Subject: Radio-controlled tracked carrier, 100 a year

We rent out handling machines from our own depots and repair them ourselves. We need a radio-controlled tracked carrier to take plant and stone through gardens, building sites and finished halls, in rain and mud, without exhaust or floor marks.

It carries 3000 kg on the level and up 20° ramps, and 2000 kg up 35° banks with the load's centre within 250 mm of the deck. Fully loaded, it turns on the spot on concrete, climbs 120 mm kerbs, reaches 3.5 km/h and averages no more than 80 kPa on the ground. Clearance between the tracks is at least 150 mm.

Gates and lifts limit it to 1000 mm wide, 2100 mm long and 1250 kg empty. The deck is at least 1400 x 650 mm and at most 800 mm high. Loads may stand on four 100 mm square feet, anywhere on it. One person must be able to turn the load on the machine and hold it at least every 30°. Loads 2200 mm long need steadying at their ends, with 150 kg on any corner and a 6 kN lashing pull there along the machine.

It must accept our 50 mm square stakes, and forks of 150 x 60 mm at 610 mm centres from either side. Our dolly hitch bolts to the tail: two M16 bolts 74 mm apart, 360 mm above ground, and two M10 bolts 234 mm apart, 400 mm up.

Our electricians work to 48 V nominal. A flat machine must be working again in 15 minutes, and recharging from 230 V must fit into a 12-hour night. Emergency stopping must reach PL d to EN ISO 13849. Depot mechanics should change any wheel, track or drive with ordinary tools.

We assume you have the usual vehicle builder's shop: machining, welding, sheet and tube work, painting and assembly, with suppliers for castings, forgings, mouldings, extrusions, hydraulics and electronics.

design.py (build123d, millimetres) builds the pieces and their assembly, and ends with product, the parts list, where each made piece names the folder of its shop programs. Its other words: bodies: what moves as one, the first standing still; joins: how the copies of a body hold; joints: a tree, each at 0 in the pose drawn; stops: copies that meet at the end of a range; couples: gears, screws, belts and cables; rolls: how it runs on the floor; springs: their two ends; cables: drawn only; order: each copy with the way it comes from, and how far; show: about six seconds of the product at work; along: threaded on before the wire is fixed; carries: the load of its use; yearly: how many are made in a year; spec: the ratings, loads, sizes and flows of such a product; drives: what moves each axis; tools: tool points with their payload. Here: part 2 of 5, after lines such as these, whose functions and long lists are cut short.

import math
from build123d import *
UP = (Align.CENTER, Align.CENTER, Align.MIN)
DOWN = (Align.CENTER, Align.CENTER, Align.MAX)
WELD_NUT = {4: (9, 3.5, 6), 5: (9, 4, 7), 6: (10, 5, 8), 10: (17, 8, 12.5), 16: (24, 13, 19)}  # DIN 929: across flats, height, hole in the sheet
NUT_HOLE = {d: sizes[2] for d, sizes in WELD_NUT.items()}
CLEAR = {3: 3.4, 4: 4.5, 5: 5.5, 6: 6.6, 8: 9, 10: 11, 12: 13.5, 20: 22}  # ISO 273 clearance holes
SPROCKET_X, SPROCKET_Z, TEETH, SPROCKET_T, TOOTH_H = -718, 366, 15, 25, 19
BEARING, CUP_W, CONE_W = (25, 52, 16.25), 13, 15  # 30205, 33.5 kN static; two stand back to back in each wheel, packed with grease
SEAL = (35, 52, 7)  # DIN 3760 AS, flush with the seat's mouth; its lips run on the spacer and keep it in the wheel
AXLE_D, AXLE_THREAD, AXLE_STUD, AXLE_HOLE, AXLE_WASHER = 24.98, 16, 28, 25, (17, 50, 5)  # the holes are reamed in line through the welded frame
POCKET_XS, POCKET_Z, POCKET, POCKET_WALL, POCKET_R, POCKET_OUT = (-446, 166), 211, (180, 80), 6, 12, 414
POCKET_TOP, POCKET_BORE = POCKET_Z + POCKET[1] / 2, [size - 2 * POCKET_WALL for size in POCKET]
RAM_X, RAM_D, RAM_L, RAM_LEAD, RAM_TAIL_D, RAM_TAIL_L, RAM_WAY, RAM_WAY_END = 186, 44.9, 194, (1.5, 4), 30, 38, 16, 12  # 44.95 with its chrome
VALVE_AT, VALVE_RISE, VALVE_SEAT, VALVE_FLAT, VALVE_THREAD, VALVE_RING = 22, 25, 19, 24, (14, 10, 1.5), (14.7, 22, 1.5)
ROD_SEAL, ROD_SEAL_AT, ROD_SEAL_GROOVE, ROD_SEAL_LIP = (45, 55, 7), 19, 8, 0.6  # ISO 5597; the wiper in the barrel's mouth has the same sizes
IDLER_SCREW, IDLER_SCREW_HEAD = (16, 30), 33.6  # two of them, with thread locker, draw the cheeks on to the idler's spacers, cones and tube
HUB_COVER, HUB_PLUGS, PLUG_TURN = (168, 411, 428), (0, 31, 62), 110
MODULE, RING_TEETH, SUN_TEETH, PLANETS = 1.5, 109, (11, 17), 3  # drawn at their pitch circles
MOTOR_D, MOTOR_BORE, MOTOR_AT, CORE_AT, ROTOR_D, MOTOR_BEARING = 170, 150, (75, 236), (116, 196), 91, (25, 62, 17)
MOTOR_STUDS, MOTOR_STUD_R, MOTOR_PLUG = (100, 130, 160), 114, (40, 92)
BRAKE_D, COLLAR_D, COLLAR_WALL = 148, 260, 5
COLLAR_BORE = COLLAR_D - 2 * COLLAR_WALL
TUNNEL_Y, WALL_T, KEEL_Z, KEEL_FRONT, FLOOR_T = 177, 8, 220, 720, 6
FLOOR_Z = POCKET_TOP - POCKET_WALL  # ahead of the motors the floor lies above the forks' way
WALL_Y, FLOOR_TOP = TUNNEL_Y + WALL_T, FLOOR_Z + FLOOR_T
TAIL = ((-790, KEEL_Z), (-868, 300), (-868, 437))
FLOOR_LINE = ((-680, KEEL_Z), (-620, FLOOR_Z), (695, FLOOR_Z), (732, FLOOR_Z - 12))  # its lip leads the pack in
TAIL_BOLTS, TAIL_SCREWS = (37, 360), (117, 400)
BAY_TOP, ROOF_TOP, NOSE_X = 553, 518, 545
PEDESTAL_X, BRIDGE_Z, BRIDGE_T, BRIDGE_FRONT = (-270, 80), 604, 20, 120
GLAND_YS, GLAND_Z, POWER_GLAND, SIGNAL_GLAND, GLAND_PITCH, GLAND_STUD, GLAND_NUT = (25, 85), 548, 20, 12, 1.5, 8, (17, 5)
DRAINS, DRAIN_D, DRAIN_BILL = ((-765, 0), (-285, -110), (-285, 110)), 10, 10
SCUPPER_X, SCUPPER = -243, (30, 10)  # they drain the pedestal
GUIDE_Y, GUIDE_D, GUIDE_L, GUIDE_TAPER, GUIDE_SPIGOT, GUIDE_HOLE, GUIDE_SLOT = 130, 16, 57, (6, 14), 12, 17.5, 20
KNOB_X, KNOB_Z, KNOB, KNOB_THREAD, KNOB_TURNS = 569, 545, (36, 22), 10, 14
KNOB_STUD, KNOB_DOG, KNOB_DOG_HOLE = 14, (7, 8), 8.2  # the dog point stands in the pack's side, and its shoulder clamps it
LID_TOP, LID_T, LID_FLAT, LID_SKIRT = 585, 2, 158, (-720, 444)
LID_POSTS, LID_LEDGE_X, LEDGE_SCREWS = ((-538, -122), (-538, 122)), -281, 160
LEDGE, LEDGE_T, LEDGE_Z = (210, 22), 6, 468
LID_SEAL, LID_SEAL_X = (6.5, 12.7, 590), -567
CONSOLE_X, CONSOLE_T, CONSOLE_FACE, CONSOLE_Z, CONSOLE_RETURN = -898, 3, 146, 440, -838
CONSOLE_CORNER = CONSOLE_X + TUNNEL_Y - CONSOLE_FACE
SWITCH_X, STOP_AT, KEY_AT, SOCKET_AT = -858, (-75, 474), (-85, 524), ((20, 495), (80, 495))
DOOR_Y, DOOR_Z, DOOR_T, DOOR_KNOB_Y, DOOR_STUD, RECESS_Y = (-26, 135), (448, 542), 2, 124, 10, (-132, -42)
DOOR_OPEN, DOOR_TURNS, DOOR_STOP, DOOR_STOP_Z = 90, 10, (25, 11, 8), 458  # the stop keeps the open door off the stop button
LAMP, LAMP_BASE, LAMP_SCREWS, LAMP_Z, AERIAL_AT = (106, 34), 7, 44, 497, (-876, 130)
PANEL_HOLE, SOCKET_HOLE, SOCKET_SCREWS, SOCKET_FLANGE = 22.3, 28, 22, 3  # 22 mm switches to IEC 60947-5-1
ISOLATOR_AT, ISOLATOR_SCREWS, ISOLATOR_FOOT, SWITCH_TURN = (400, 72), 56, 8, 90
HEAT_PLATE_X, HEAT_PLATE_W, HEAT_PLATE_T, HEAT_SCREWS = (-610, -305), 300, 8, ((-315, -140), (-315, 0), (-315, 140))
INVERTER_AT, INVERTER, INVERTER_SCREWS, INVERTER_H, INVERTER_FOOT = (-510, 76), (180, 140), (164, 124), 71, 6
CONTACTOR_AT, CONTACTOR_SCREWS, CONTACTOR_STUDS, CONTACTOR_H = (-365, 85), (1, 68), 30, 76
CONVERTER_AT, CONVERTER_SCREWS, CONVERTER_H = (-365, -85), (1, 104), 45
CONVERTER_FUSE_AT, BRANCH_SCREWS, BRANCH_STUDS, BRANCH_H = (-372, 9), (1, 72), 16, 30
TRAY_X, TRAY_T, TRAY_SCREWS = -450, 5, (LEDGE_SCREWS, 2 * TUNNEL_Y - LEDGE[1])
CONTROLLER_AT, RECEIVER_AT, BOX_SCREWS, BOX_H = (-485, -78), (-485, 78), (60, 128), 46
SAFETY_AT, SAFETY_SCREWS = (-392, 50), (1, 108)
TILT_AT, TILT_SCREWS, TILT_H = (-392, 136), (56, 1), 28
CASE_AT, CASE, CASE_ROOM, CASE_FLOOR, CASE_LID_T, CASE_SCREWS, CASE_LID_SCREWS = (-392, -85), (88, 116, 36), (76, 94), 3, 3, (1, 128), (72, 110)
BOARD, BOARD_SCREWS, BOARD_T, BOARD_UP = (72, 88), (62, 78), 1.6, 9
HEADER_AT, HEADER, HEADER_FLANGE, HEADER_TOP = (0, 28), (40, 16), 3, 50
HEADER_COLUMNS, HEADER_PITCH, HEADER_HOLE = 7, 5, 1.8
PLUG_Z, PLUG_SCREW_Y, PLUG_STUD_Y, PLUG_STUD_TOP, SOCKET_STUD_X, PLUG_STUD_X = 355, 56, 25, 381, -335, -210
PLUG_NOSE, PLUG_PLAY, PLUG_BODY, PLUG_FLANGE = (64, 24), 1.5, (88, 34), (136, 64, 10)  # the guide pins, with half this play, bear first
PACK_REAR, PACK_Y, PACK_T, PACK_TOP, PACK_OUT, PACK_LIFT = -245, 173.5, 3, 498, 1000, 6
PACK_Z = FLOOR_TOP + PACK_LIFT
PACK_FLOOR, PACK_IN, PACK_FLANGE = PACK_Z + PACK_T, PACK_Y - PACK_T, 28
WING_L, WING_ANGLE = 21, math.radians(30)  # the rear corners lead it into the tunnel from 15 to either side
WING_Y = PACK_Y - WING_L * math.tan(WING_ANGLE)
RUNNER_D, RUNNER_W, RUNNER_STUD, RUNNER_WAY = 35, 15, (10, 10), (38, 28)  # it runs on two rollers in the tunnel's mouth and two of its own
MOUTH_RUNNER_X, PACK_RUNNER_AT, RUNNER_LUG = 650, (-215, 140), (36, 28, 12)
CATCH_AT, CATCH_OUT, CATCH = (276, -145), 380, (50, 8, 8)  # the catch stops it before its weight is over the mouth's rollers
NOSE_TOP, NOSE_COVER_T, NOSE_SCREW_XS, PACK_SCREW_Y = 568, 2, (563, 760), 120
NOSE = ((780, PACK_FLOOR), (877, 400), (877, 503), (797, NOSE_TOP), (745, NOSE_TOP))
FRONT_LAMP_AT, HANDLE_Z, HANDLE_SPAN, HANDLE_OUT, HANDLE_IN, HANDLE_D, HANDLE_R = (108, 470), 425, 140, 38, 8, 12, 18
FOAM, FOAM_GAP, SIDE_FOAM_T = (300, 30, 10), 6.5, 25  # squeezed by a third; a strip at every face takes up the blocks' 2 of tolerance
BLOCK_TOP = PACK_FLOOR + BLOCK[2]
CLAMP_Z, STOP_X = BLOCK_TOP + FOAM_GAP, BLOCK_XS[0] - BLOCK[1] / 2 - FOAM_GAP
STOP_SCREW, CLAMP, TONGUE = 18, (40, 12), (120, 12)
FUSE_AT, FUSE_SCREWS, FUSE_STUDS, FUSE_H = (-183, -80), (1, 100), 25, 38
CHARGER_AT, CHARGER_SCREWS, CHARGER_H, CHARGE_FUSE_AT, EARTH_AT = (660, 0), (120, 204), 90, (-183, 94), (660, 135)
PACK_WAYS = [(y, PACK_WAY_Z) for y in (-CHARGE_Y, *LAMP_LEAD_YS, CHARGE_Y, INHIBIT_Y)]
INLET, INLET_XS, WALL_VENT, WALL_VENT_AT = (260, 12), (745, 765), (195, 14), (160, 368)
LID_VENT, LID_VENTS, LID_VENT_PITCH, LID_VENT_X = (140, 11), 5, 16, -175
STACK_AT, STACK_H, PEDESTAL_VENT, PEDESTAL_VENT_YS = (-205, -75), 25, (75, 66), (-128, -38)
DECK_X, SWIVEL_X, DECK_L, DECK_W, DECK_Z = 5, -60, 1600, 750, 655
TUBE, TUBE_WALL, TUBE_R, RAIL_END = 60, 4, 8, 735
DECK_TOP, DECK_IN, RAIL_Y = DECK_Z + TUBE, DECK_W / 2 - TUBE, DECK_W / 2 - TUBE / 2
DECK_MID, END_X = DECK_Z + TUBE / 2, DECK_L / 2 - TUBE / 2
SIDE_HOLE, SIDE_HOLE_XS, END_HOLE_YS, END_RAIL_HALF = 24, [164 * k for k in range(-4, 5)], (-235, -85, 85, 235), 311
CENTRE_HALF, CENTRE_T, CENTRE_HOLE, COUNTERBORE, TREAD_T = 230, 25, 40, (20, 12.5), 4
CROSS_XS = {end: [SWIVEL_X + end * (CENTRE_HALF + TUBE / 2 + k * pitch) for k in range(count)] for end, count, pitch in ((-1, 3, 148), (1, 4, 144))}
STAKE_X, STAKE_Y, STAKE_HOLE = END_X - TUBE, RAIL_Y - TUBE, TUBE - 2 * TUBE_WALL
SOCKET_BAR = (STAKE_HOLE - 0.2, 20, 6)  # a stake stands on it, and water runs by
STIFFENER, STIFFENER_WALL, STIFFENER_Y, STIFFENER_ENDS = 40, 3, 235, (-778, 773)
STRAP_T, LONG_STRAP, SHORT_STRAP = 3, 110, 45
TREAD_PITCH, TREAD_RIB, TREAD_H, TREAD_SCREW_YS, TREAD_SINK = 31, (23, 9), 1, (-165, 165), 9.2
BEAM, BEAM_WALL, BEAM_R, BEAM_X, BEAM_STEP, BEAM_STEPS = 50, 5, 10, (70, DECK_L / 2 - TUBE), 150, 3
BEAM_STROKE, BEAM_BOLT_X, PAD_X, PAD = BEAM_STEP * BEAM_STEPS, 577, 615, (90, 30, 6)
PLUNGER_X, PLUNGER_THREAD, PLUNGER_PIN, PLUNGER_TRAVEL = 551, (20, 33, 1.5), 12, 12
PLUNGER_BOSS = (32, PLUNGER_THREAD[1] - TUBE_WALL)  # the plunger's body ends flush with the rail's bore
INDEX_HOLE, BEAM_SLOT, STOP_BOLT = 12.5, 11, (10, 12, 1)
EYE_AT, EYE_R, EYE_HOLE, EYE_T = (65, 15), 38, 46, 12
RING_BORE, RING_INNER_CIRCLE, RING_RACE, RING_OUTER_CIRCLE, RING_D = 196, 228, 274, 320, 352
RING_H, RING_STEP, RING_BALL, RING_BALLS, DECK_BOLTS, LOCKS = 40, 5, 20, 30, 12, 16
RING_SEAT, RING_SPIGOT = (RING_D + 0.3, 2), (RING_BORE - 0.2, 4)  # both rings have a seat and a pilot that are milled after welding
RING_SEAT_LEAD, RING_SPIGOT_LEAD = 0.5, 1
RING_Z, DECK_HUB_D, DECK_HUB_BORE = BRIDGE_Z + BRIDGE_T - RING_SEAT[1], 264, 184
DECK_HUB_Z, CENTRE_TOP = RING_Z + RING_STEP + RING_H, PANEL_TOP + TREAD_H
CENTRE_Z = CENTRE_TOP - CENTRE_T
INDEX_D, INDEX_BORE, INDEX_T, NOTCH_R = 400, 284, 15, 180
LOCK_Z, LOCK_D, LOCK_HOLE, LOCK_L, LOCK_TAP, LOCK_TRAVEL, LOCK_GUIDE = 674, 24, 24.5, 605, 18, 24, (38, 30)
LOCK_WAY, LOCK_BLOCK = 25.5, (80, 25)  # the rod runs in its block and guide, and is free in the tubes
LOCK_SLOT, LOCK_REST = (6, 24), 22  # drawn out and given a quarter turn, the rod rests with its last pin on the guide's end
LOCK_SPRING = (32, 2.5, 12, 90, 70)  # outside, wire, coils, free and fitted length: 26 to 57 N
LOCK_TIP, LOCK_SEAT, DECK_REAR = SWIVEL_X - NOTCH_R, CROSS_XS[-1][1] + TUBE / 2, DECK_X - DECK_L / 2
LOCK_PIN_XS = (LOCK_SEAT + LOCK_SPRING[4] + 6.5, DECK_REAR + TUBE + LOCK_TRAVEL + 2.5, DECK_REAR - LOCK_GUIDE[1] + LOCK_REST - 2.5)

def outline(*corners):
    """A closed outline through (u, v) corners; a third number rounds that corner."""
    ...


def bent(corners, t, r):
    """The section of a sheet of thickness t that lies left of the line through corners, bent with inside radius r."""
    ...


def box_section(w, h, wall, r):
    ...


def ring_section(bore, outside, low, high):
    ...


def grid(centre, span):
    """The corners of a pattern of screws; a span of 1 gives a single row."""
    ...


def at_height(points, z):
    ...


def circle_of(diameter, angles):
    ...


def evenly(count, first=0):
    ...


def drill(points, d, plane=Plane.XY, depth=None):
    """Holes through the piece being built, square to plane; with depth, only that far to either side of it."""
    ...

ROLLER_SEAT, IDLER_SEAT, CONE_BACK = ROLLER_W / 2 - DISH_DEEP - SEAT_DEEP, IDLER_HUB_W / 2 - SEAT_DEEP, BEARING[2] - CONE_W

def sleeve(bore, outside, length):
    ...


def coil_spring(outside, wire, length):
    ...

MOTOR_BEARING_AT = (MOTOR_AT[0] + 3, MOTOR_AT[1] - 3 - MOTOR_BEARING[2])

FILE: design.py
def make_motor_housing():
    r, bore, seat, (low, high) = MOTOR_D / 2, MOTOR_BORE / 2, MOTOR_BEARING[1] / 2, MOTOR_AT
    inner = (MOTOR_BEARING_AT[0] + MOTOR_BEARING[2], MOTOR_BEARING_AT[1])
    with BuildPart() as housing:
        revolve(Plane.XZ * outline((14, low), (r, low), (r, high - 12), (r + 6, high - 12), (r + 6, high), (14, high), (14, high - 3), (seat, high - 3), (seat, inner[1]), (bore, inner[1]),
                                   (bore, inner[0]), (seat, inner[0]), (seat, low + 3), (14, low + 3)), Axis.Z)
        with PolarLocations(r + 1, 19, 135, 285):  # cooling ribs
            with Locations((0, 0, low + 8)):
                Box(10, 5, high - low - 20, align=UP)
        with Locations((0, r + 6, MOTOR_STUDS[1])):  # terminal block
            Box(54, 26, 88)
        with Locations(*[Location((0, MOTOR_STUD_R, z), (-90, 0, 0)) for z in MOTOR_STUDS]):
            Cylinder(8, 12, align=DOWN)
    return housing.part


def make_motor_stator():
    with BuildPart() as stator:
        revolve(ring_section(ROTOR_D + 1, MOTOR_BORE, *CORE_AT), Axis.Z)
    return stator.part


def make_motor_winding():
    with BuildPart() as winding:
        revolve(Plane.XZ * outline((49, 0), (71, 0), (71, 18, 8), (49, 18, 8)), Axis.Z)
    return winding.part


def make_motor_rotor():
    """Shaft and cage rotor; the shaft's outer end is the first sun."""
    r, sun, end = MOTOR_BEARING[0] / 2, MODULE * SUN_TEETH[0] / 2 - 0.05, HUB_COVER[1] - 0.5
    a, b = MOTOR_BEARING_AT[0] + MOTOR_BEARING[2], MOTOR_BEARING_AT[1]
    with BuildPart() as rotor:
        revolve(Plane.XZ * outline((0, 8), (r, 8), (r, a), (r + 4, a), (r + 4, CORE_AT[0]), (ROTOR_D / 2, CORE_AT[0]), (ROTOR_D / 2, CORE_AT[1]), (r + 4, CORE_AT[1]), (r + 4, b), (r, b),
                                   (r, 300), (sun, 300), (sun, end), (0, end)), Axis.Z)
    return rotor.part


def make_brake_magnet():
    with BuildPart() as magnet:
        revolve(ring_section(50, BRAKE_D, 20, 56), Axis.Z)
        with Locations(*[(u, v, 56) for u, v in circle_of(132, evenly(3, 90))]):
            Cylinder(5.5, MOTOR_AT[0] - 56, align=UP)
    return magnet.part


def make_brake_armature():
    with BuildPart() as plate:
        revolve(ring_section(60, BRAKE_D, 56.5, 64.5), Axis.Z)
        drill(circle_of(132, evenly(3, 90)), 11.1)
    return plate.part


def make_brake_disc():
    with BuildPart() as disc:
        revolve(Plane.XZ * outline((MOTOR_BEARING[0] / 2, 50), (21, 50), (21, 64.7), (58, 64.7), (58, MOTOR_AT[0] - 0.2), (MOTOR_BEARING[0] / 2, MOTOR_AT[0] - 0.2)), Axis.Z)
    return disc.part


def make_encoder_ring():
    with BuildPart() as ring:
        revolve(ring_section(MOTOR_BEARING[0], 64, 9, 18), Axis.Z)
    return ring.part


def make_encoder_reader():
    with BuildPart() as reader:
        with Locations((0, 42.5, 20)):
            Box(30, 20, 12, align=DOWN)
    return reader.part


def make_brake_cap():
    with BuildPart() as cap:
        revolve(Plane.XZ * outline((0, 3), (80, 3, 8), (80, MOTOR_AT[0]), (77, MOTOR_AT[0]), (77, 6, 5), (0, 6)), Axis.Z)
        with Locations(Location((0, MOTOR_PLUG[1], MOTOR_PLUG[0]), (-90, 0, 0))):  # plug for brake, encoder and winding sensor
            Cylinder(10, 14, align=DOWN)
    return cap.part


# ---------------------------------------------------------------- tunnel and rear body

def make_tunnel_wall():
    a, b = PEDESTAL_X
    with BuildPart() as wall:
        extrude(outline((*TAIL[0], 12), (KEEL_FRONT, KEEL_Z), (770, 290, 20), (770, 400, 30), (KNOB_X + 24, 476, 30), (KNOB_X + 24, KNOB_Z + 21, 20), (NOSE_X - 8, KNOB_Z + 21, 6),
                        (NOSE_X - 8, ROOF_TOP, 6), (b, ROOF_TOP, 6), (b, BRIDGE_Z), (a, BRIDGE_Z), (a, BAY_TOP), (CONSOLE_CORNER + 3, BAY_TOP), (CONSOLE_CORNER + 3, TAIL[2][1]), TAIL[2], (*TAIL[1], 12)),
                amount=WALL_T)
        with BuildSketch():
            with Locations(*[(x, POCKET_Z) for x in POCKET_XS]):  # the forks pass at the pockets' full bore
                RectangleRounded(*POCKET_BORE, POCKET_R - POCKET_WALL)
            with Locations((SCUPPER_X, ROOF_TOP + SCUPPER[1] / 2)):
                RectangleRounded(*SCUPPER, 3)
        extrude(amount=WALL_T, mode=Mode.SUBTRACT)
        drill([(SPROCKET_X, SPROCKET_Z)], COLLAR_BORE)
        drill([(KNOB_X, KNOB_Z)], KNOB_THREAD)
        drill([(MOUTH_RUNNER_X, PACK_Z - RUNNER_D / 2)], RUNNER_STUD[0])
    return wall.part


def make_floor():
    level = Plane.XY.offset(FLOOR_Z)
    with BuildPart() as floor:
        extrude(Plane.XZ * bent([*TAIL[::-1], *FLOOR_LINE], FLOOR_T, 8), amount=TUNNEL_Y, both=True)
        with BuildSketch(level):  # the mouth's rollers stand up through these notches
            with Locations(*grid((MOUTH_RUNNER_X, 0), (1, 2 * TUNNEL_Y))):
                RectangleRounded(RUNNER_WAY[0], 2 * RUNNER_WAY[1], 4)
        extrude(amount=FLOOR_T, mode=Mode.SUBTRACT)
        drill([*HEAT_SCREWS, *INVERTER_HOLES], 6, level, 20)
        drill(DRAINS, DRAIN_D, level, 30)
        for (y, z), d in ((TAIL_BOLTS, 16), (TAIL_SCREWS, 10)):  # for the trailing dolly's hitch
            drill([(-y, z), (y, z)], NUT_HOLE[d], Plane.YZ.offset(TAIL[1][0]), 20)
    return floor.part


def cross_wall(low):
    return outline((-TUNNEL_Y, low), (TUNNEL_Y, low), (TUNNEL_Y, BRIDGE_Z), (-TUNNEL_Y, BRIDGE_Z))


def make_bulkhead():
    with BuildPart() as wall:
        with BuildSketch():
            add(cross_wall(FLOOR_TOP))
            with Locations((0, PLUG_Z)):
                RectangleRounded(PLUG_NOSE[0] + 8, PLUG_NOSE[1] + 8, 6, mode=Mode.SUBTRACT)
        extrude(amount=WALL_T)
        drill(grid((0, PLUG_Z), (2 * PLUG_SCREW_Y, 1)), 6)
        drill(grid((0, PLUG_Z), (2 * GUIDE_Y, 1)), GUIDE_SPIGOT + 0.3)
        drill([(y, GLAND_Z) for y in GLAND_YS], POWER_GLAND)
    return wall.part


def make_guide_pin():
    """Centres the pack before its plug meets the socket, and holds its rear down. Its shoulder is z = 0."""
    r, spigot, (tip, taper) = GUIDE_D / 2, GUIDE_SPIGOT / 2, GUIDE_TAPER
    with BuildPart() as pin:
        revolve(Plane.XZ * outline((0, -WALL_T), (spigot - 1, -WALL_T), (spigot, 1 - WALL_T), (spigot, 0), (r, 0), (r, GUIDE_L - taper), (tip / 2, GUIDE_L), (0, GUIDE_L)), Axis.Z)
    return pin.part


def make_pedestal_front():
    """Its openings reach down to the roof: gas and rain leave by them."""
    with BuildPart() as wall:
        with BuildSketch():
            add(cross_wall(ROOF_TOP))
            with Locations(*[(y, ROOF_TOP) for y in PEDESTAL_VENT_YS]):
                RectangleRounded(PEDESTAL_VENT[0], 2 * PEDESTAL_VENT[1], 12, mode=Mode.SUBTRACT)
        extrude(amount=WALL_T)
        drill([(y, GLAND_Z) for y in GLAND_YS], POWER_GLAND)
    return wall.part


def make_roof():
    back = PEDESTAL_X[0] + WALL_T
    with BuildPart() as roof:
        with BuildSketch():
            add(outline((back, -TUNNEL_Y), (NOSE_X, -TUNNEL_Y), (NOSE_X, TUNNEL_Y), (back, TUNNEL_Y)))
            with Locations(STACK_AT):
                RectangleRounded(*POCKET_BORE, POCKET_R - POCKET_WALL, rotation=90, mode=Mode.SUBTRACT)
        extrude(amount=FLOOR_T)
        drill(grid(ISOLATOR_AT, (ISOLATOR_SCREWS, ISOLATOR_SCREWS)), 6)
        drill([CATCH_AT], CLEAR[PLUNGER_THREAD[0]])
    return roof.part


def make_vent_stack():
    """A ring of the fork pockets' tube."""
    with BuildPart() as tube:
        extrude(box_section(*POCKET, POCKET_WALL, POCKET_R), amount=STACK_H)
    return tube.part


RING_OUTER_HOLES = circle_of(RING_OUTER_CIRCLE, evenly(LOCKS, 180 / LOCKS))
RING_INNER_HOLES = circle_of(RING_INNER_CIRCLE, evenly(DECK_BOLTS))
BRIDGE_VENTS = grid((-38, 0), (306, 330))  # under the pedestal's top corners no gas stays


def bridge_plate():
    back, front, wide = PEDESTAL_X[0] - SWIVEL_X, BRIDGE_FRONT - SWIVEL_X, WALL_Y + 8
    with BuildPart() as plate:
        extrude(outline((back, -wide, 8), (front, -wide, 40), (front, wide, 40), (back, wide, 8)), amount=BRIDGE_T)
        drill([(0, 0)], RING_BORE)
        drill(BRIDGE_VENTS, CLEAR[10])
    return plate.part


def make_bridge():
    """The slewing ring's seat; its origin is the swivel's axis."""
    r, seat = RING_SEAT[0] / 2, BRIDGE_T - RING_SEAT[1]
    with BuildPart() as bridge:
        add(bridge_plate())
        revolve(Plane.XZ * outline((0, seat), (r, seat), (r, BRIDGE_T - RING_SEAT_LEAD), (r + RING_SEAT_LEAD, BRIDGE_T), (0, BRIDGE_T)), Axis.Z, mode=Mode.SUBTRACT)
        drill(RING_OUTER_HOLES, 12)
    return bridge.part


def make_ledge():
    with BuildPart() as ledge:
        Box(*LEDGE, LEDGE_T, align=UP)
        drill(grid((0, 0), (LEDGE_SCREWS, 1)), 6)
    return ledge.part


def lamp_plane(s):
    """A corner facet of the console, with x upright."""
    return Plane(origin=((CONSOLE_X + CONSOLE_CORNER) / 2, s * (CONSOLE_FACE + TUNNEL_Y) / 2, LAMP_Z), x_dir=(0, 0, 1), z_dir=(-1, s, 0))


def make_console():
    side = [(CONSOLE_X, CONSOLE_FACE), (CONSOLE_CORNER, TUNNEL_Y), (CONSOLE_RETURN, TUNNEL_Y)]
    face = Plane.YZ.offset(CONSOLE_X)
    with BuildPart() as console:
        extrude(Plane.XY.offset(CONSOLE_Z) * bent([*side[::-1], *[(x, -y) for x, y in side]], CONSOLE_T, 3), amount=BAY_TOP - CONSOLE_Z, dir=(0, 0, 1))
        with BuildSketch(face):
            for (a, b), edge in ((RECESS_Y, 0), ((DOOR_Y[0] + 12, DOOR_KNOB_Y - 10), 6)):
                with Locations(((a + b) / 2, sum(DOOR_Z) / 2)):
                    RectangleRounded(b - a, DOOR_Z[1] - DOOR_Z[0] - 2 * edge, 6)
        extrude(amount=CONSOLE_T, mode=Mode.SUBTRACT)
        drill([(DOOR_KNOB_Y, sum(DOOR_Z) / 2)], NUT_HOLE[5], face, 5)
        for s in (-1, 1):
            drill([(-LAMP_SCREWS, 0), (LAMP_SCREWS, 0)], NUT_HOLE[4], lamp_plane(s), 5)
            drill([(0, 0)], 9, lamp_plane(s), 5)
    return console.part


def make_console_floor():
    side = [(CONSOLE_X, CONSOLE_FACE, 4), (CONSOLE_CORNER, TUNNEL_Y, 4), (CONSOLE_RETURN, TUNNEL_Y)]
    with BuildPart() as plate:
        extrude(outline(*side[::-1], *[(c[0], -c[1], *c[2:]) for c in side]), amount=CONSOLE_T)
        drill([AERIAL_AT], NUT_HOLE[6])
    return plate.part


CAP_W, CAP_H, CAP_LEAN = 38, 30, 28


def make_corner_cap():
    with BuildPart() as cap:
        extrude(outline((-CAP_W / 2, 0), (CAP_W / 2, 0), (CAP_W / 2, 3), (3, CAP_H), (-3, CAP_H), (-CAP_W / 2, 3)), amount=CONSOLE_T)
    return cap.part


SWITCH_WAYS = ((-150, 497), (150, 497), (AERIAL_AT[1], 470))


def make_switch_plate():
    """It closes the rear body behind the open console, and follows the lid's chamfers out to their seals."""
    top, wide, face = LID_TOP - LID_T, TUNNEL_Y - 0.5, Plane.YZ.offset(SWITCH_X)
    flange, bend, eave = LID_FLAT - 2, top - 2 * CONSOLE_T, top - (TUNNEL_Y - LID_FLAT) - 1
    with BuildPart() as plate:
        extrude(Plane.XZ * bent([(SWITCH_X + 28, top), (SWITCH_X, top), (SWITCH_X, CONSOLE_Z)], CONSOLE_T, 3), amount=wide, both=True)
        half = [(TUNNEL_Y - CONSOLE_T, CONSOLE_Z), (TUNNEL_Y - CONSOLE_T, BAY_TOP), (wide, BAY_TOP), (wide, eave), (wide - (bend - eave), bend), (flange, bend), (flange, top)]
        extrude(face * outline(*half, *[(-y, z) for y, z in half[::-1]]), amount=50, both=True, mode=Mode.INTERSECT)
        drill([STOP_AT, KEY_AT], PANEL_HOLE, face, 5)
        with BuildSketch(face):  # the key switch's notch
            with Locations((KEY_AT[0], KEY_AT[1] + 10)):
                Rectangle(3.2, 5.9)
        extrude(amount=CONSOLE_T, mode=Mode.SUBTRACT)
        drill(SOCKET_AT, SOCKET_HOLE, face, 5)
        drill([p for c in SOCKET_AT for p in grid(c, (1, 2 * SOCKET_SCREWS))], NUT_HOLE[4], face, 5)
        drill(SWITCH_WAYS, SIGNAL_GLAND + 0.3, face, 5)
    return plate.part


def make_door():
    (a, b), (low, high) = DOOR_Y, DOOR_Z
    with BuildPart() as door:
        extrude(outline((a, low, 3), (b, low, 8), (b, high, 8), (a, high, 3)), amount=DOOR_T)
        drill([(DOOR_KNOB_Y, sum(DOOR_Z) / 2)], CLEAR[5])
    return door.part


def make_door_stop():
    """The open door lies against y = 0."""
    long, wide, t = DOOR_STOP
    with BuildPart() as lug:
        extrude(outline((0, 0), (-long, 0, 2), (-long, 3 - wide, 3), (0, -wide)), amount=t, dir=(0, 0, 1))
    return lug.part


LID_SCREWS = [*LID_POSTS, *grid((LID_LEDGE_X, 0), (1, LEDGE_SCREWS))]


def make_rear_lid():
    """Chamfered along both sides and across the tail, with a skirt outside each wall."""
    wide, back, front = WALL_Y + 0.5 + LID_T, CONSOLE_CORNER + 2, PEDESTAL_X[0] - 1
    eave, (skirt_x, skirt_z) = LID_TOP - (wide - LID_FLAT), LID_SKIRT
    side = [(wide, skirt_z), (wide, eave), (LID_FLAT, LID_TOP)]
    with BuildPart() as lid:
        extrude(Plane.YZ.offset(back) * bent([*side, *[(-y, z) for y, z in side[::-1]]], LID_T, 2), amount=front - back, dir=(1, 0, 0))
        extrude(Plane.XZ * outline((back + 14, skirt_z), (front, skirt_z), (front, eave - 4), (skirt_x, eave - 4), (skirt_x, eave - 12)), amount=wide, both=True, mode=Mode.SUBTRACT)
        for s in (-1, 1):  # ahead of the skirts the chamfers end square, above the bend
            with Locations(Location((skirt_x, s * wide, eave), (-s * 45, 0, 0))):
                Box(front - skirt_x, 6, 20, align=(Align.MIN, Align.CENTER, Align.CENTER), mode=Mode.SUBTRACT)
        extrude(Plane.XZ * bent([(back + 10, LID_TOP), (back - 4, LID_TOP), (CONSOLE_X, LID_TOP + CONSOLE_X - back + 4)], LID_T, 2), amount=CONSOLE_FACE, both=True)
        drill(LID_SCREWS, CLEAR[6])
    return lid.part


def make_heat_plate():
    with BuildPart() as plate:
        with BuildSketch():
            with Locations((sum(HEAT_PLATE_X) / 2, 0)):
                RectangleRounded(HEAT_PLATE_X[1] - HEAT_PLATE_X[0], HEAT_PLATE_W, 8)
        extrude(amount=HEAT_PLATE_T)
        drill([*HEAT_SCREWS, *INVERTER_HOLES], CLEAR[6])
        drill(POWER_SCREWS, 5)
    return plate.part


def make_control_tray():
    with BuildPart() as tray:
        with BuildSketch():
            with Locations((TRAY_X, 0)):
                RectangleRounded(LEDGE[0], 2 * TUNNEL_Y - 2, 8)
        extrude(amount=TRAY_T)
        drill([*grid((TRAY_X, 0), TRAY_SCREWS), *LID_POSTS], CLEAR[6])
        drill(CONTROL_SCREWS, 5)
    return tray.part


def make_relay_board():
    """The 12 V fuses, the key relay and the lamp flasher."""
    with BuildPart() as board:
        with BuildSketch():
            Rectangle(*BOARD)
            with Locations(HEADER_AT):
                with GridLocations(HEADER_PITCH, HEADER_PITCH, HEADER_COLUMNS, 2):
                    Circle(HEADER_HOLE / 2, mode=Mode.SUBTRACT)
        extrude(amount=BOARD_T)
        drill(grid((0, 0), BOARD_SCREWS), 3.2)
    return board.part


INVERTERS = [(INVERTER_AT[0], s * INVERTER_AT[1]) for s in (-1, 1)]
INVERTER_HOLES = [p for c in INVERTERS for p in grid(c, INVERTER_SCREWS)]
POWER_SCREWS = [*grid(CONTACTOR_AT, CONTACTOR_SCREWS), *grid(CONVERTER_AT, CONVERTER_SCREWS), *grid(CONVERTER_FUSE_AT, BRANCH_SCREWS[::-1])]
CONTROL_SCREWS = [*grid(CONTROLLER_AT, BOX_SCREWS), *grid(RECEIVER_AT, BOX_SCREWS), *grid(SAFETY_AT, SAFETY_SCREWS), *grid(TILT_AT, TILT_SCREWS), *grid(CASE_AT, CASE_SCREWS)]


# ---------------------------------------------------------------- battery pack

def pack_section(top):
    return outline((-PACK_IN + 4, PACK_FLOOR), (PACK_IN - 4, PACK_FLOOR), (PACK_IN, PACK_FLOOR + 4), (PACK_IN, top - 8), (PACK_IN - 4, top - 8), (PACK_IN - 4, top),
                   (-PACK_IN + 4, top), (-PACK_IN + 4, top - 8), (-PACK_IN, top - 8), (-PACK_IN, PACK_FLOOR + 4))


def pack_corner(wide):
    """The left rear corner in plan, along the wing out to the half width wide."""
    return [(PACK_REAR, WING_Y), (PACK_REAR + (wide - WING_Y) / math.tan(WING_ANGLE), wide)]


def both_sides(half):
    return [*[(c[0], -c[1], *c[2:]) for c in half], *half[::-1]]


def top_flange(top, half):
    """The part of a cross wall, whose back is x = 0, that is bent forward at the top."""
    with BuildPart() as strip:
        extrude(Plane.XZ * bent([(PACK_FLANGE, top), (0, top), (0, PACK_FLOOR)], PACK_T, 3), amount=half, both=True)
    return strip.part


PACK_SCREWS = [*grid(FUSE_AT, FUSE_SCREWS), *grid(CHARGE_FUSE_AT, BRANCH_SCREWS), *grid(CHARGER_AT, CHARGER_SCREWS)]


def make_pack_floor():
    (x, y), (long, _, t) = PACK_RUNNER_AT, RUNNER_LUG
    with BuildPart() as floor:
        with BuildSketch():
            add(outline(*both_sides([*pack_corner(PACK_IN), (NOSE[0][0], PACK_IN)])))
            with Locations(*[(u, 0) for u in INLET_XS]):
                SlotOverall(*INLET, rotation=90, mode=Mode.SUBTRACT)
            with Locations(*grid((x, 0), (1, 2 * y + t - RUNNER_WAY[1]))):  # a roller and its lug stand in each window
                Rectangle(long + 0.4, RUNNER_WAY[1] + t + 0.4, mode=Mode.SUBTRACT)
        extrude(amount=PACK_T)
        drill(PACK_SCREWS, NUT_HOLE[5])
    return floor.part


def make_runner_lug():
    """Its foot is flush with the pack's underside."""
    long, high, t = RUNNER_LUG
    with BuildPart() as lug:
        extrude(outline((-long / 2, 0), (long / 2, 0), (long / 2, high, 10), (-long / 2, high, 10)), amount=t)
        drill([(0, RUNNER_D / 2 - PACK_LIFT)], RUNNER_STUD[0])
    return lug.part


def make_pack_side():
    back, high = PACK_REAR + WING_L + PACK_T * math.sin(WING_ANGLE), NOSE_TOP - 4
    with BuildPart() as side:
        extrude(outline((back, PACK_Z), (NOSE[0][0], PACK_Z), NOSE[0], (*NOSE[1], 6), (*NOSE[2], 6), (NOSE[3][0] + 4, high), (NOSE_X, high), (NOSE_X, PACK_TOP), (back, PACK_TOP)),
                amount=PACK_T)
        drill([(KNOB_X, KNOB_Z)], KNOB_DOG_HOLE)
    return side.part


def make_pack_rear_wall():
    """Its back is x = 0. One guide pin stands in a hole, the other in a slot."""
    wing, level = [(WING_L, PACK_Y), (0, WING_Y)], Plane.XY.offset(PACK_FLOOR)
    with BuildPart() as wall:
        extrude(level * bent([*wing, *[(x, -y) for x, y in wing[::-1]]], PACK_T, 3), amount=PACK_TOP - 8 - PACK_FLOOR, dir=(0, 0, 1))
        add(top_flange(PACK_TOP, PACK_SCREW_Y + 20))
        with BuildSketch(Plane.YZ):
            with Locations((0, PLUG_Z)):
                RectangleRounded(PLUG_BODY[0] + 2, 2 * (PLUG_STUD_TOP - PLUG_Z + 1), 4)
            with Locations((GUIDE_Y, PLUG_Z)):
                SlotOverall(GUIDE_SLOT, GUIDE_HOLE)
        extrude(amount=PACK_T, mode=Mode.SUBTRACT)
        drill([(-GUIDE_Y, PLUG_Z)], GUIDE_HOLE, Plane.YZ)
        drill(grid((0, PLUG_Z), (2 * PLUG_SCREW_Y, 1)), NUT_HOLE[6], Plane.YZ)
        drill([(STOP_SCREW, y) for y in (-PACK_SCREW_Y, 0, PACK_SCREW_Y)], NUT_HOLE[6])
    return wall.part


def make_pack_front_wall():
    """Its back, which the blocks stand against, is x = 0."""
    with BuildPart() as wall:
        add(top_flange(NOSE_TOP, PACK_IN))
        extrude(Plane.YZ * pack_section(NOSE_TOP), amount=PACK_FLANGE, both=True, mode=Mode.INTERSECT)
        with BuildSketch(Plane.YZ):
            with Locations((0, PACK_TOP + 1.5)):  # for the lid's tongue
                Rectangle(TONGUE[0] + 1, PACK_T + 0.5)
            with Locations((0, CLAMP_Z + CLAMP[1] / 2 - 0.25)):  # for the clamp's end
                Rectangle(CLAMP[0] + 1, CLAMP[1] + 0.5)
            with Locations(*grid((0, WALL_VENT_AT[1]), (2 * WALL_VENT_AT[0], 1))):
                SlotOverall(*WALL_VENT, rotation=90)
        extrude(amount=PACK_T, mode=Mode.SUBTRACT)
        drill(PACK_WAYS, SIGNAL_GLAND + 0.3, Plane.YZ)
        drill(grid((NOSE_SCREW_XS[0] - NOSE_X, 0), (1, 2 * PACK_SCREW_Y)), NUT_HOLE[6])
    return wall.part


def make_battery_stop():
    """Behind the blocks; the leads pass over it on both sides of the clamp's tab."""
    with BuildPart() as wall:
        extrude(Plane.YZ * pack_section(BLOCK_TOP - 10), amount=PACK_T, dir=(1, 0, 0))
        add(top_flange(CLAMP_Z, CLAMP[0] / 2))
        drill([(STOP_SCREW, 0)], NUT_HOLE[6])
    return wall.part


def make_battery_clamp():
    back, front = STOP_X - PACK_FLANGE, NOSE_X + TONGUE[1]
    with BuildPart() as bar:
        with BuildSketch():
            with Locations(((back + front) / 2, 0)):
                RectangleRounded(front - back, CLAMP[0], 6)
        extrude(amount=CLAMP[1])
        drill([(STOP_X - STOP_SCREW, 0)], CLEAR[6])
    return bar.part


def make_pack_lid():
    half = [*pack_corner(PACK_Y), (NOSE_X - 1, PACK_Y, 4), (NOSE_X - 1, TONGUE[0] / 2), (NOSE_X + TONGUE[1], TONGUE[0] / 2, 6)]
    with BuildPart() as lid:
        with BuildSketch():
            add(outline(*both_sides(half)))
            with Locations((LID_VENT_X, STACK_AT[1])):
                with GridLocations(LID_VENT_PITCH, 1, LID_VENTS, 1):
                    SlotOverall(*LID_VENT, rotation=90, mode=Mode.SUBTRACT)
        extrude(amount=NOSE_COVER_T)
        drill([(PACK_REAR + STOP_SCREW, y) for y in (-PACK_SCREW_Y, 0, PACK_SCREW_Y)], CLEAR[6])
    return lid.part

def make_pack_catch():
    """Stands on the lid. Going out, its face at x = 0 meets the roof's plunger; going in, its ramp lifts the pin."""
    long, high, t = CATCH
    with BuildPart() as catch:
        extrude(outline((0, 0), (0, high), (-long / 2, high), (-long, 1.5), (-long, 0)), amount=t)
    return catch.part


def make_nose_plate():
    face, (y, z) = Plane.YZ.offset(NOSE[1][0]), FRONT_LAMP_AT
    with BuildPart() as plate:
        extrude(Plane.XZ * bent(NOSE, PACK_T, 3), amount=PACK_IN, both=True)
        drill([(s * y + u, z) for s in (-1, 1) for u in (-LAMP_SCREWS, LAMP_SCREWS)] + grid((0, z), (2 * SOCKET_SCREWS, 1)), NUT_HOLE[4], face, 5)
        drill([(-y, z), (y, z)], 9, face, 5)
        drill([(0, z)], SOCKET_HOLE, face, 5)
        drill(grid((0, HANDLE_Z), (HANDLE_SPAN, 1)), HANDLE_D + 0.4, face, 5)
        drill(grid((NOSE_SCREW_XS[1], 0), (1, 2 * PACK_SCREW_Y)), NUT_HOLE[6], Plane.XY.offset(NOSE_TOP), 5)
    return plate.part


def make_pack_handle():
    """Its ends pass through the nose plate, whose face is x = 0."""
    y = HANDLE_SPAN / 2
    with BuildPart() as handle:
        with BuildLine() as path:
            FilletPolyline((-HANDLE_IN, -y), (HANDLE_OUT, -y), (HANDLE_OUT, y), (-HANDLE_IN, y), radius=HANDLE_R)
        with BuildSketch(Plane.YZ.offset(-HANDLE_IN)):
            with Locations((-y, 0)):
                Circle(HANDLE_D / 2)
        sweep(path=path.line)
    return handle.part


def make_nose_cover():
    top, wide, front = NOSE_TOP + NOSE_COVER_T, PACK_Y + 0.3 + NOSE_COVER_T, NOSE[3][0] - 3
    with BuildPart() as cover:
        extrude(Plane.YZ * bent([(wide, 440), (wide, top), (-wide, top), (-wide, 440)], NOSE_COVER_T, 2), amount=NOSE[1][0], both=True)
        extrude(Plane.XZ * outline((NOSE_X, 440, 6), (736, 440, 10), (836, 536, 4), (front + 6, top - 6), (front, top - 6), (front, top), (NOSE_X, top)), amount=wide, both=True, mode=Mode.INTERSECT)
        drill([(KNOB_X, KNOB_Z)], CLEAR[KNOB_THREAD], Plane.XZ)
        drill([(x, s * PACK_SCREW_Y) for x in NOSE_SCREW_XS for s in (-1, 1)], CLEAR[6])
    return cover.part


# ---------------------------------------------------------------- deck

def tread_screws(end):
    """The screws of the rear (-1) or front (1) tread panel, in its end rail and cross tubes."""
    return [(x, y) for x in (DECK_X + end * END_X, *CROSS_XS[end]) for y in TREAD_SCREW_YS]


def square_tube(size, wall, r, start, end):
    """Along x, about its own axis."""
    with BuildPart() as tube:
        extrude(Plane.YZ.offset(start) * box_section(size, size, wall, r), amount=end - start, dir=(1, 0, 0))
    return tube.part


def make_side_rail():
    """Its outer wall is at -y. It is the same from both ends."""
    outer, inner, under = Plane.XZ.offset(TUBE / 2), Plane.XZ.offset(-TUBE / 2), Plane.XY.offset(-TUBE / 2)
    with BuildPart() as rail:
        add(square_tube(TUBE, TUBE_WALL, TUBE_R, -RAIL_END, RAIL_END))
        drill([(x, 0) for x in SIDE_HOLE_XS], SIDE_HOLE, outer, 6)
        drill(grid((0, 0), (2 * BEAM_BOLT_X, 1)), STOP_BOLT[0], outer, 6)  # four turns of fine thread, which strip at 25 kN
        drill(grid((0, 0), (2 * PLUNGER_X, 1)), CLEAR[PLUNGER_THREAD[0]], inner, 6)
        drill(grid((0, 0), (2 * PAD_X, 1)), CLEAR[8], under, 6)
    return rail.part


def deck_tube(half):
    """A tube across the deck, with the lock rod's hole and the tread panel's screws."""
    with BuildPart() as tube:
        add(square_tube(TUBE, TUBE_WALL, TUBE_R, -half, half))
        drill([(0, LOCK_Z - DECK_MID)], LOCK_WAY, Plane.XZ)
        drill([(y, 0) for y in TREAD_SCREW_YS], 4, Plane.XY.offset(TUBE / 2), 6)
    return tube.part


def make_end_rail():
    with BuildPart() as rail:
        add(deck_tube(END_RAIL_HALF))
        drill([(y, 0) for y in END_HOLE_YS], SIDE_HOLE, Plane.XZ.offset(TUBE / 2), 6)
    return rail.part


def make_cross_tube():
    return deck_tube(DECK_IN)


def make_stake_socket():
    return square_tube(TUBE, TUBE_WALL, TUBE_R, 0, TUBE)


def make_socket_bar():
    with BuildPart() as bar:
        Box(*SOCKET_BAR, align=UP)
    return bar.part


STIFFENER_X = ((STIFFENER_ENDS[0], CROSS_XS[-1][0]), (CROSS_XS[1][0], STIFFENER_ENDS[1]))


def make_rear_stiffener():
    return square_tube(STIFFENER, STIFFENER_WALL, 2 * STIFFENER_WALL, *STIFFENER_X[0])


def make_front_stiffener():
    return square_tube(STIFFENER, STIFFENER_WALL, 2 * STIFFENER_WALL, *STIFFENER_X[1])


def strap(length):
    """Goes round a stiffener's end and up to the tube above it, whose underside is z = 0."""
    wide, low = STIFFENER / 2 + 0.2 + STRAP_T, -STIFFENER - STRAP_T
    with BuildPart() as channel:
        extrude(Plane.YZ * bent([(-wide, 0), (-wide, low), (wide, low), (wide, 0)], STRAP_T, 4), amount=length, dir=(1, 0, 0))
    return channel.part


def make_long_strap():
    return strap(LONG_STRAP)


def make_short_strap():
    return strap(SHORT_STRAP)


def centre_blank():
    with BuildPart() as plate:
        with BuildSketch():
            Rectangle(2 * CENTRE_HALF, 2 * DECK_IN)
            with Locations((0, -STAKE_Y - TUBE / 4), (0, STAKE_Y + TUBE / 4)):  # the sockets stand in these notches
                RectangleRounded(TUBE + 0.6, 1.5 * TUBE, TUBE_R, mode=Mode.SUBTRACT)
        extrude(amount=CENTRE_T)
        drill([(0, 0)], CENTRE_HOLE)
    return plate.part


def make_centre_plate():
    with BuildPart() as plate:
        add(centre_blank())
        drill(RING_INNER_HOLES, CLEAR[12])
        drill(RING_INNER_HOLES, COUNTERBORE[0], Plane.XY.offset(CENTRE_T), COUNTERBORE[1])
    return plate.part


def make_deck_hub():
    """Its seat on the slewing ring is z = 0."""
    r, bore, spigot, low, high = DECK_HUB_D / 2, DECK_HUB_BORE / 2, RING_SPIGOT[0] / 2, -RING_SPIGOT[1], CENTRE_Z - DECK_HUB_Z
    with BuildPart() as hub:
        revolve(Plane.XZ * outline((bore, low), (spigot - RING_SPIGOT_LEAD, low), (spigot, low + RING_SPIGOT_LEAD), (spigot, 0), (r, 0), (r, high), (bore, high)), Axis.Z)
        drill(RING_INNER_HOLES, CLEAR[12])
    return hub.part


def make_index_plate():
    with BuildPart() as plate:
        with BuildSketch():
            Circle(INDEX_D / 2)
            Circle(INDEX_BORE / 2, mode=Mode.SUBTRACT)
            with PolarLocations(NOTCH_R, LOCKS):
                Rectangle(INDEX_D / 2, LOCK_HOLE, align=(Align.MIN, Align.CENTER), mode=Mode.SUBTRACT)
            fillet([v for v in vertices() if math.hypot(v.X, v.Y) > INDEX_D / 2 - 1], 3)
        extrude(amount=INDEX_T)
        drill(RING_OUTER_HOLES, CLEAR[12])
    return plate.part


def tread_plan(end):
    """A tread panel's outline: it covers one end, round its stake sockets, and reaches along both side rails to the swivel."""
    near, far, inner, outer = STAKE_X - STAKE_HOLE / 2, STAKE_X + STAKE_HOLE / 2, STAKE_Y - STAKE_HOLE / 2, STAKE_Y + STAKE_HOLE / 2
    corner = [(DECK_L / 2 - 4, outer), (far, outer), (far, inner), (near, inner), (near, outer), (RAIL_END - 5, outer), (RAIL_END - 5, DECK_W / 2 - 6)]
    middle = [(1, DECK_W / 2 - 6), (1, DECK_IN + 2), (CENTRE_HALF + 1, DECK_IN + 2)]
    half = [(DECK_X + end * x, y) for x, y in corner] + [(SWIVEL_X + end * x, y) for x, y in middle]
    return [*half, *[(x, -y) for x, y in half[::-1]]]


def tread_ribs(end):
    """(x, y, angle) of each raised rib, wherever one has room."""
    plan, room, ribs = tread_plan(end), TREAD_PITCH + 4, []
    inside = lambda x, y: sum((a[1] > y) != (b[1] > y) and x < a[0] + (y - a[1]) * (b[0] - a[0]) / (b[1] - a[1]) for a, b in zip(plan, plan[1:] + plan[:1])) % 2
    rows = int(DECK_W / TREAD_PITCH) - 1
    for i in range(int(DECK_L / TREAD_PITCH)):
        for j in range(rows):
            x, y = SWIVEL_X + end * (i + 0.6) * TREAD_PITCH, (j - (rows - 1) / 2) * TREAD_PITCH
            if all(inside(x + u * room / 2, y + v * room / 2) for u in (-1, 0, 1) for v in (-1, 0, 1)) and all(math.dist((x, y), p) > 25 for p in tread_screws(end)):
                ribs.append((x, y, 45 if (i + j) % 2 else -45))
    return ribs


def tread_panel(end):
    # the ribs of rolled tread plate are embossed on the punch press
    with BuildPart() as rib:
        with BuildSketch():
            SlotOverall(*TREAD_RIB)
        extrude(amount=TREAD_H, taper=45)
    ribs = [Location((x, y, 0), (0, 0, angle)) for x, y, angle in tread_ribs(end)]
    with BuildPart() as panel:
        extrude(outline(*tread_plan(end)), amount=TREAD_T, dir=(0, 0, 1))
        with Locations(*at_height(tread_screws(end), TREAD_T)):
            CounterSinkHole(CLEAR[4] / 2, TREAD_SINK / 2, counter_sink_angle=90)
        add([Pos(0, 0, TREAD_T) * place * rib.part for place in ribs])
        add([place * rib.part for place in ribs], mode=Mode.SUBTRACT)
    return panel.part


def make_rear_tread_panel():
    return tread_panel(-1)


def make_front_tread_panel():
    return tread_panel(1)


def make_beam():
    """The stop bolt runs in the slot at -y; the plunger's holes are at +y."""
    with BuildPart() as beam:
        add(square_tube(BEAM, BEAM_WALL, BEAM_R, *BEAM_X))
        with BuildSketch(Plane.XZ.offset(BEAM / 2)):
            with Locations((BEAM_BOLT_X - BEAM_STROKE / 2, 0)):
                SlotOverall(BEAM_STROKE + 10, BEAM_SLOT)
        extrude(amount=-BEAM_WALL, mode=Mode.SUBTRACT)
        drill([(PLUNGER_X - k * BEAM_STEP, 0) for k in range(BEAM_STEPS + 1)], INDEX_HOLE, Plane.XZ.offset(-BEAM / 2), 6)
    return beam.part


def make_lashing_eye():
    """Its origin is under the middle of a beam's head; +y is toward the deck's middle."""
    (u, v), half = EYE_AT, TUBE / 2 - 2
    with BuildPart() as eye:
        with BuildSketch():
            add(outline((-half, -half, 6), (half + 8, -half), (u, v - EYE_R), (u, v + EYE_R), (half + 12, v + EYE_R - 10, 10), (half, half), (-half, half, 6)))
            with Locations(EYE_AT):
                Circle(EYE_R)
        extrude(amount=EYE_T)
        drill([EYE_AT], EYE_HOLE)
        drill([(0, 0)], 12)  # drains the socket
    return eye.part


def make_rail_pad():
    with BuildPart() as pad:
        with BuildSketch():
            SlotOverall(*PAD[:2])
        extrude(amount=PAD[2])
        drill([(0, 0)], 8)
    return pad.part


def make_plunger_boss():
    with BuildPart() as boss:
        Cylinder(PLUNGER_BOSS[0] / 2, PLUNGER_BOSS[1], align=DOWN)
        chamfer(boss.edges().filter_by(GeomType.CIRCLE), 0.5)
        Hole(PLUNGER_THREAD[0] / 2)
    return boss.part


def make_lock_rod():
    """Its tip is x = 0, and it runs toward -x."""
    with BuildPart() as rod:
        with BuildSketch(Plane.YZ):
            Circle(LOCK_D / 2)
        extrude(amount=-LOCK_L)
        chamfer(rod.edges().filter_by(GeomType.CIRCLE), 1)
        drill([(x - LOCK_TIP, 0) for x in LOCK_PIN_XS], 5)
        drill([(0, 0)], 8, Plane.YZ.offset(-LOCK_L), LOCK_TAP)
        drill([(0, 0)], 6.8, Plane.YZ.offset(-LOCK_L), LOCK_TAP + 4.8)
    return rod.part


def make_lock_block():
    """Holds the rod 5 from the index plate's rim, so that the load bends it over a short arm only."""
    half = LOCK_BLOCK[0] / 2
    with BuildPart() as block:
        extrude(outline((-half, CENTRE_Z), (-half / 2, DECK_Z - 5, 6), (half / 2, DECK_Z - 5, 6), (half, CENTRE_Z)), amount=LOCK_BLOCK[1])
        drill([(0, LOCK_Z)], LOCK_HOLE)
    return block.part


def make_lock_guide():
    with BuildPart() as guide:
        add(sleeve(LOCK_HOLE, *LOCK_GUIDE))
        with BuildSketch(Plane.XZ):  # the rod's last pin lies in this slot
            with Locations((0, LOCK_GUIDE[1])):
                SlotOverall(2 * LOCK_SLOT[1], LOCK_SLOT[0], rotation=90)
        extrude(amount=LOCK_GUIDE[0], both=True, mode=Mode.SUBTRACT)
    return guide.part


def make_lock_spring():
    return coil_spring(*LOCK_SPRING[:2], LOCK_SPRING[4])


# ---------------------------------------------------------------- bought parts

def screw_shank(d, length):
    with BuildPart() as shank:
        Cylinder(d / 2, length, align=DOWN)
        chamfer(shank.edges().group_by(Axis.Z)[0], min(0.6, 0.12 * d))
    return shank.part


def hex_key(across_flats, top, depth):
    with BuildSketch(Plane.XY.offset(top)) as socket:
        RegularPolygon(across_flats / 2, 6, major_radius=False)
    extrude(socket.sketch, amount=-depth, mode=Mode.SUBTRACT)


def hexagon(across_flats, height):
    with BuildPart() as head:
        with BuildSketch():
            RegularPolygon(across_flats / 2, 6, major_radius=False)
        extrude(amount=height)
        r, c = across_flats / 2, 0.06 * across_flats
        revolve(Plane.XZ * outline((0, 0), (r, 0), (1.16 * r, c), (1.16 * r, height - c), (r, height), (0, height)), Axis.Z, mode=Mode.INTERSECT)
    return head.part


def make_cap_screw(d, length):  # ISO 4762
    head, key = {3: (5.5, 2.5), 4: (7, 3), 5: (8.5, 4), 6: (10, 5), 10: (16, 8), 12: (18, 10)}[d]
    with BuildPart() as screw:
        Cylinder(head / 2, d, align=UP)
        chamfer(screw.edges().group_by(Axis.Z)[-1], 0.09 * d)
        add(screw_shank(d, length))
        hex_key(key, d, 0.55 * d)
    return screw.part


def make_button_screw(d, length):  # ISO 7380
    head, high, key = {4: (7.6, 2.2, 2.5), 5: (9.5, 2.75, 3), 6: (10.5, 3.3, 4)}[d]
    with BuildPart() as screw:
        with BuildSketch(Plane.XZ):
            with BuildLine():
                Polyline((0.2 * head, high), (0, high), (0, 0), (head / 2, 0), (head / 2, 0.15 * high))
                RadiusArc((head / 2, 0.15 * high), (0.2 * head, high), -0.55 * head)
            make_face()
        revolve(axis=Axis.Z)
        add(screw_shank(d, length))
        hex_key(key, high, 0.6 * high)
    return screw.part


def make_hex_bolt(d, length):  # ISO 4017
    with BuildPart() as bolt:
        add(hexagon(*{6: (10, 4), 8: (13, 5.3), 10: (16, 6.4), 16: (24, 10), 20: (30, 12.5)}[d]))
        add(screw_shank(d, length))
    return bolt.part


PANEL_HEAD = 8.96


def make_countersunk_screw(d, length):  # ISO 10642
    head, key, socket = {4: (PANEL_HEAD, 2.5, 1.8), 16: (IDLER_SCREW_HEAD, 10, 4.8)}[d]
    with BuildPart() as screw:
        add(screw_shank(d, length))
        Cone(d / 2, head / 2, (head - d) / 2, align=DOWN)
        hex_key(key, 0, socket)
    return screw.part


def make_set_screw():  # ISO 4026 M8 x 16
    with BuildPart() as screw:
        add(screw_shank(8, 16))
        hex_key(4, 0, 4.7)
    return screw.part


def make_nut(d, across_flats, height):
    with BuildPart() as nut:
        add(hexagon(across_flats, height))
        Hole(d / 2)
    return nut.part


def make_axle_nut():  # ISO 7040 M16
    with BuildPart() as nut:
        add(hexagon(24, 14.8))
        with Locations((0, 0, 14.8)):
            Cone(11.3, 9.6, 4.8, align=UP)
        Hole(AXLE_THREAD / 2)
    return nut.part


def make_weld_nut(d):
    """Its pilot stands in the sheet, whose face is z = 0."""
    across_flats, height, pilot = WELD_NUT[d]
    with BuildPart() as nut:
        with BuildSketch():
            RegularPolygon(across_flats / 2, 6, major_radius=False)
        extrude(amount=height / 2)
        add(hexagon(across_flats, height))
        Cylinder(pilot / 2 - 0.03, 0.6, align=DOWN)
        Hole(d / 2)
    return nut.part


STUD_FLANGE, LUG_T, LUG_L = (7.5, 1), 0.8, 21.5


def make_earth_stud():  # ISO 13918 PT, M6 x 16
    with BuildPart() as stud:
        Cylinder(STUD_FLANGE[0] / 2, STUD_FLANGE[1], align=UP)
        add(Rot(180, 0, 0) * screw_shank(6, 16))
    return stud.part


def make_earth_lug():
    with BuildPart() as lug:
        with BuildSketch():
            Circle(6)
            Rectangle(12, 4, align=(Align.MIN, Align.CENTER))
            Circle(3.2, mode=Mode.SUBTRACT)
        extrude(amount=LUG_T)
        with Locations(Location((11, 0, 2), (0, 90, 0))):
            Cylinder(2.45, LUG_L - 11, align=UP)
    return lug.part


def make_foam_strip(t):
    with BuildPart() as strip:
        Box(*FOAM[:2], t)
    return strip.part


def make_lid_seal():
    """Along x, with its high side at y = 0; the lid's slope presses it down by a quarter."""
    wide, high, long = LID_SEAL
    with BuildPart() as seal:
        extrude(Plane.YZ * outline((0, 0), (wide, 0), (wide, high - wide), (0, high)), amount=long / 2, both=True)
    return seal.part


def make_drain_valve():
    """A grommet whose bill lets water out and no splash in. The floor's top is z = 0."""
    r, root, tip = DRAIN_D / 2, -FLOOR_T - 2, -FLOOR_T - DRAIN_BILL
    with BuildPart() as valve:
        revolve(Plane.XZ * outline((0, tip), (r - 0.5, tip), (r - 0.5, root), (r + 0.8, -FLOOR_T), (r, -FLOOR_T), (r, 0), (r + 2, 0), (r + 2, 1), (r - 1.5, 1), (r - 1.5, root), (0, tip + 1)), Axis.Z)
        for s in (-1, 1):
            extrude(Plane.XZ * outline((s, tip), (s * r, tip), (s * r, root)), amount=r, both=True, mode=Mode.SUBTRACT)
    return valve.part


def make_washer(bore, outside, t):
    with BuildPart() as washer:
        revolve(ring_section(bore, outside, 0, t), Axis.Z)
    return washer.part


def make_spring_pin(length):  # ISO 8752, 5 mm
    with BuildPart() as pin:
        Cylinder(2.5, length)
        chamfer(pin.edges().filter_by(GeomType.CIRCLE), 0.5)
        Hole(1.5)
        with Locations((0, -2.5, 0)):
            Box(0.6, 5, length, mode=Mode.SUBTRACT)
    return pin.part


def make_hex_spacer(d, across_flats, height):
    with BuildPart() as post:
        with BuildSketch():
            RegularPolygon(across_flats / 2, 6, major_radius=False)
            Circle(d / 2, mode=Mode.SUBTRACT)
        extrude(amount=height)
    return post.part


def make_inner_ring(bore, outside, width):
    with BuildPart() as ring:
        revolve(ring_section(bore, bore + 0.3 * (outside - bore), 0, width), Axis.Z)
    return ring.part


def make_outer_ring(bore, outside, width):
    """With the balls and their seals, which lie just below the faces."""
    inner, race = (bore + 0.3 * (outside - bore)) / 2 + 0.05, (bore + 0.72 * (outside - bore)) / 2
    with BuildPart() as ring:
        revolve(Plane.XZ * outline((inner, 0.5), (race, 0.5), (race, 0), (outside / 2 - 1, 0), (outside / 2, 1), (outside / 2, width - 1), (outside / 2 - 1, width), (race, width), (race, width - 0.5),
                                   (inner, width - 0.5)), Axis.Z)
    return ring.part


CUP_RACE = (20.5, 23.7)  # radius at the cup's back and at its face


def make_bearing_cup():
    r = BEARING[1] / 2
    with BuildPart() as cup:
        revolve(Plane.XZ * outline((CUP_RACE[0], 0), (r - 1, 0), (r, 1), (r, CUP_W), (CUP_RACE[1], CUP_W)), Axis.Z)
    return cup.part


def make_bearing_cone():
    """With its rollers and cage."""
    bore, top = BEARING[0] / 2, BEARING[2]
    race = lambda z: (CUP_RACE[0] + (CUP_RACE[1] - CUP_RACE[0]) * z / CUP_W - 0.04, z)
    with BuildPart() as cone:
        revolve(Plane.XZ * outline((bore, CONE_BACK), (16, CONE_BACK), (16, 2.2), race(2.2), race(CUP_W), (19.2, CUP_W + 1.4), (19.2, top), (bore + 1, top), (bore, top - 1)), Axis.Z)
    return cone.part


def lip_seal(shaft, outside, width):
    """A ring with a dust lip at z = 0 and its main lip toward +z, as they sit on the shaft."""
    r, rim = shaft / 2, outside / 2
    with BuildPart() as seal:
        revolve(Plane.XZ * outline((r, 0), (rim, 0), (rim, width - 0.6), (rim - 0.6, width), (rim - 1.6, width), (rim - 1.6, 2), (r + 2.4, 2), (r + 2.4, width - 0.5), (r + 1.2, width - 0.5),
                                   (r, width - 2), (r + 1.2, 2), (r, 0.6)), Axis.Z)
    return seal.part


def make_wheel_seal():
    return lip_seal(*SEAL)


def make_ram_wiper():
    return lip_seal(RAM_D, *ROD_SEAL[1:])


def make_ram_seal():
    """A U-cup whose heel is z = 0, with its lips free: ram and groove press them in by a fifth."""
    r, rim, high = ROD_SEAL[0] / 2, ROD_SEAL[1] / 2, ROD_SEAL[2]
    with BuildPart() as seal:
        revolve(Plane.XZ * outline((r + 0.2, 0), (rim - 0.2, 0), (rim + ROD_SEAL_LIP, high - 1.3), (rim - 0.2, high), (rim - 1.3, high), ((r + rim) / 2, high - 3), (r + 1.3, high), (r + 0.2, high),
                                   (r - ROD_SEAL_LIP, high - 1.3)), Axis.Z)
    return seal.part


def make_grease_valve():
    """One turn back opens the groove in its thread, and the grease comes out beside it. Its nipple is to DIN 71412."""
    d, long, _ = VALVE_THREAD
    with BuildPart() as valve:
        add([screw_shank(d, long), hexagon(19, 14)])
        revolve(Plane.XZ * outline((0, 14), (3, 14), (2.45, 15.4), (2.45, 16.8), (3.25, 17.8), (3.25, 18.9), (1.6, 21.5), (0, 21.5)), Axis.Z)
        Hole(1.25)
        with Locations((d / 2, 0, -VALVE_RING[2])):
            Box(4, 2, long, align=DOWN, mode=Mode.SUBTRACT)
    return valve.part


def make_runner_stud():
    with BuildPart() as stud:
        add(screw_shank(*RUNNER_STUD))
        revolve(Plane.XZ * outline((0, 0), (9, 0), (9, 1), (7, 1), (7, RUNNER_W - 2), (9, RUNNER_W - 2), (9, RUNNER_W), (0, RUNNER_W)), Axis.Z)
        hex_key(6, RUNNER_W, 6)
    return stud.part


def make_runner():
    with BuildPart() as roller:
        revolve(ring_section(14.06, RUNNER_D, 1.05, RUNNER_W - 2.05), Axis.Z)
        chamfer(roller.edges().filter_by(GeomType.CIRCLE).group_by(SortBy.RADIUS)[-1], 0.6)
    return roller.part


SHACKLE_JAW, SHACKLE_BAR, SHACKLE_BOW, SHACKLE_DROP = 14, 10, 24, 37
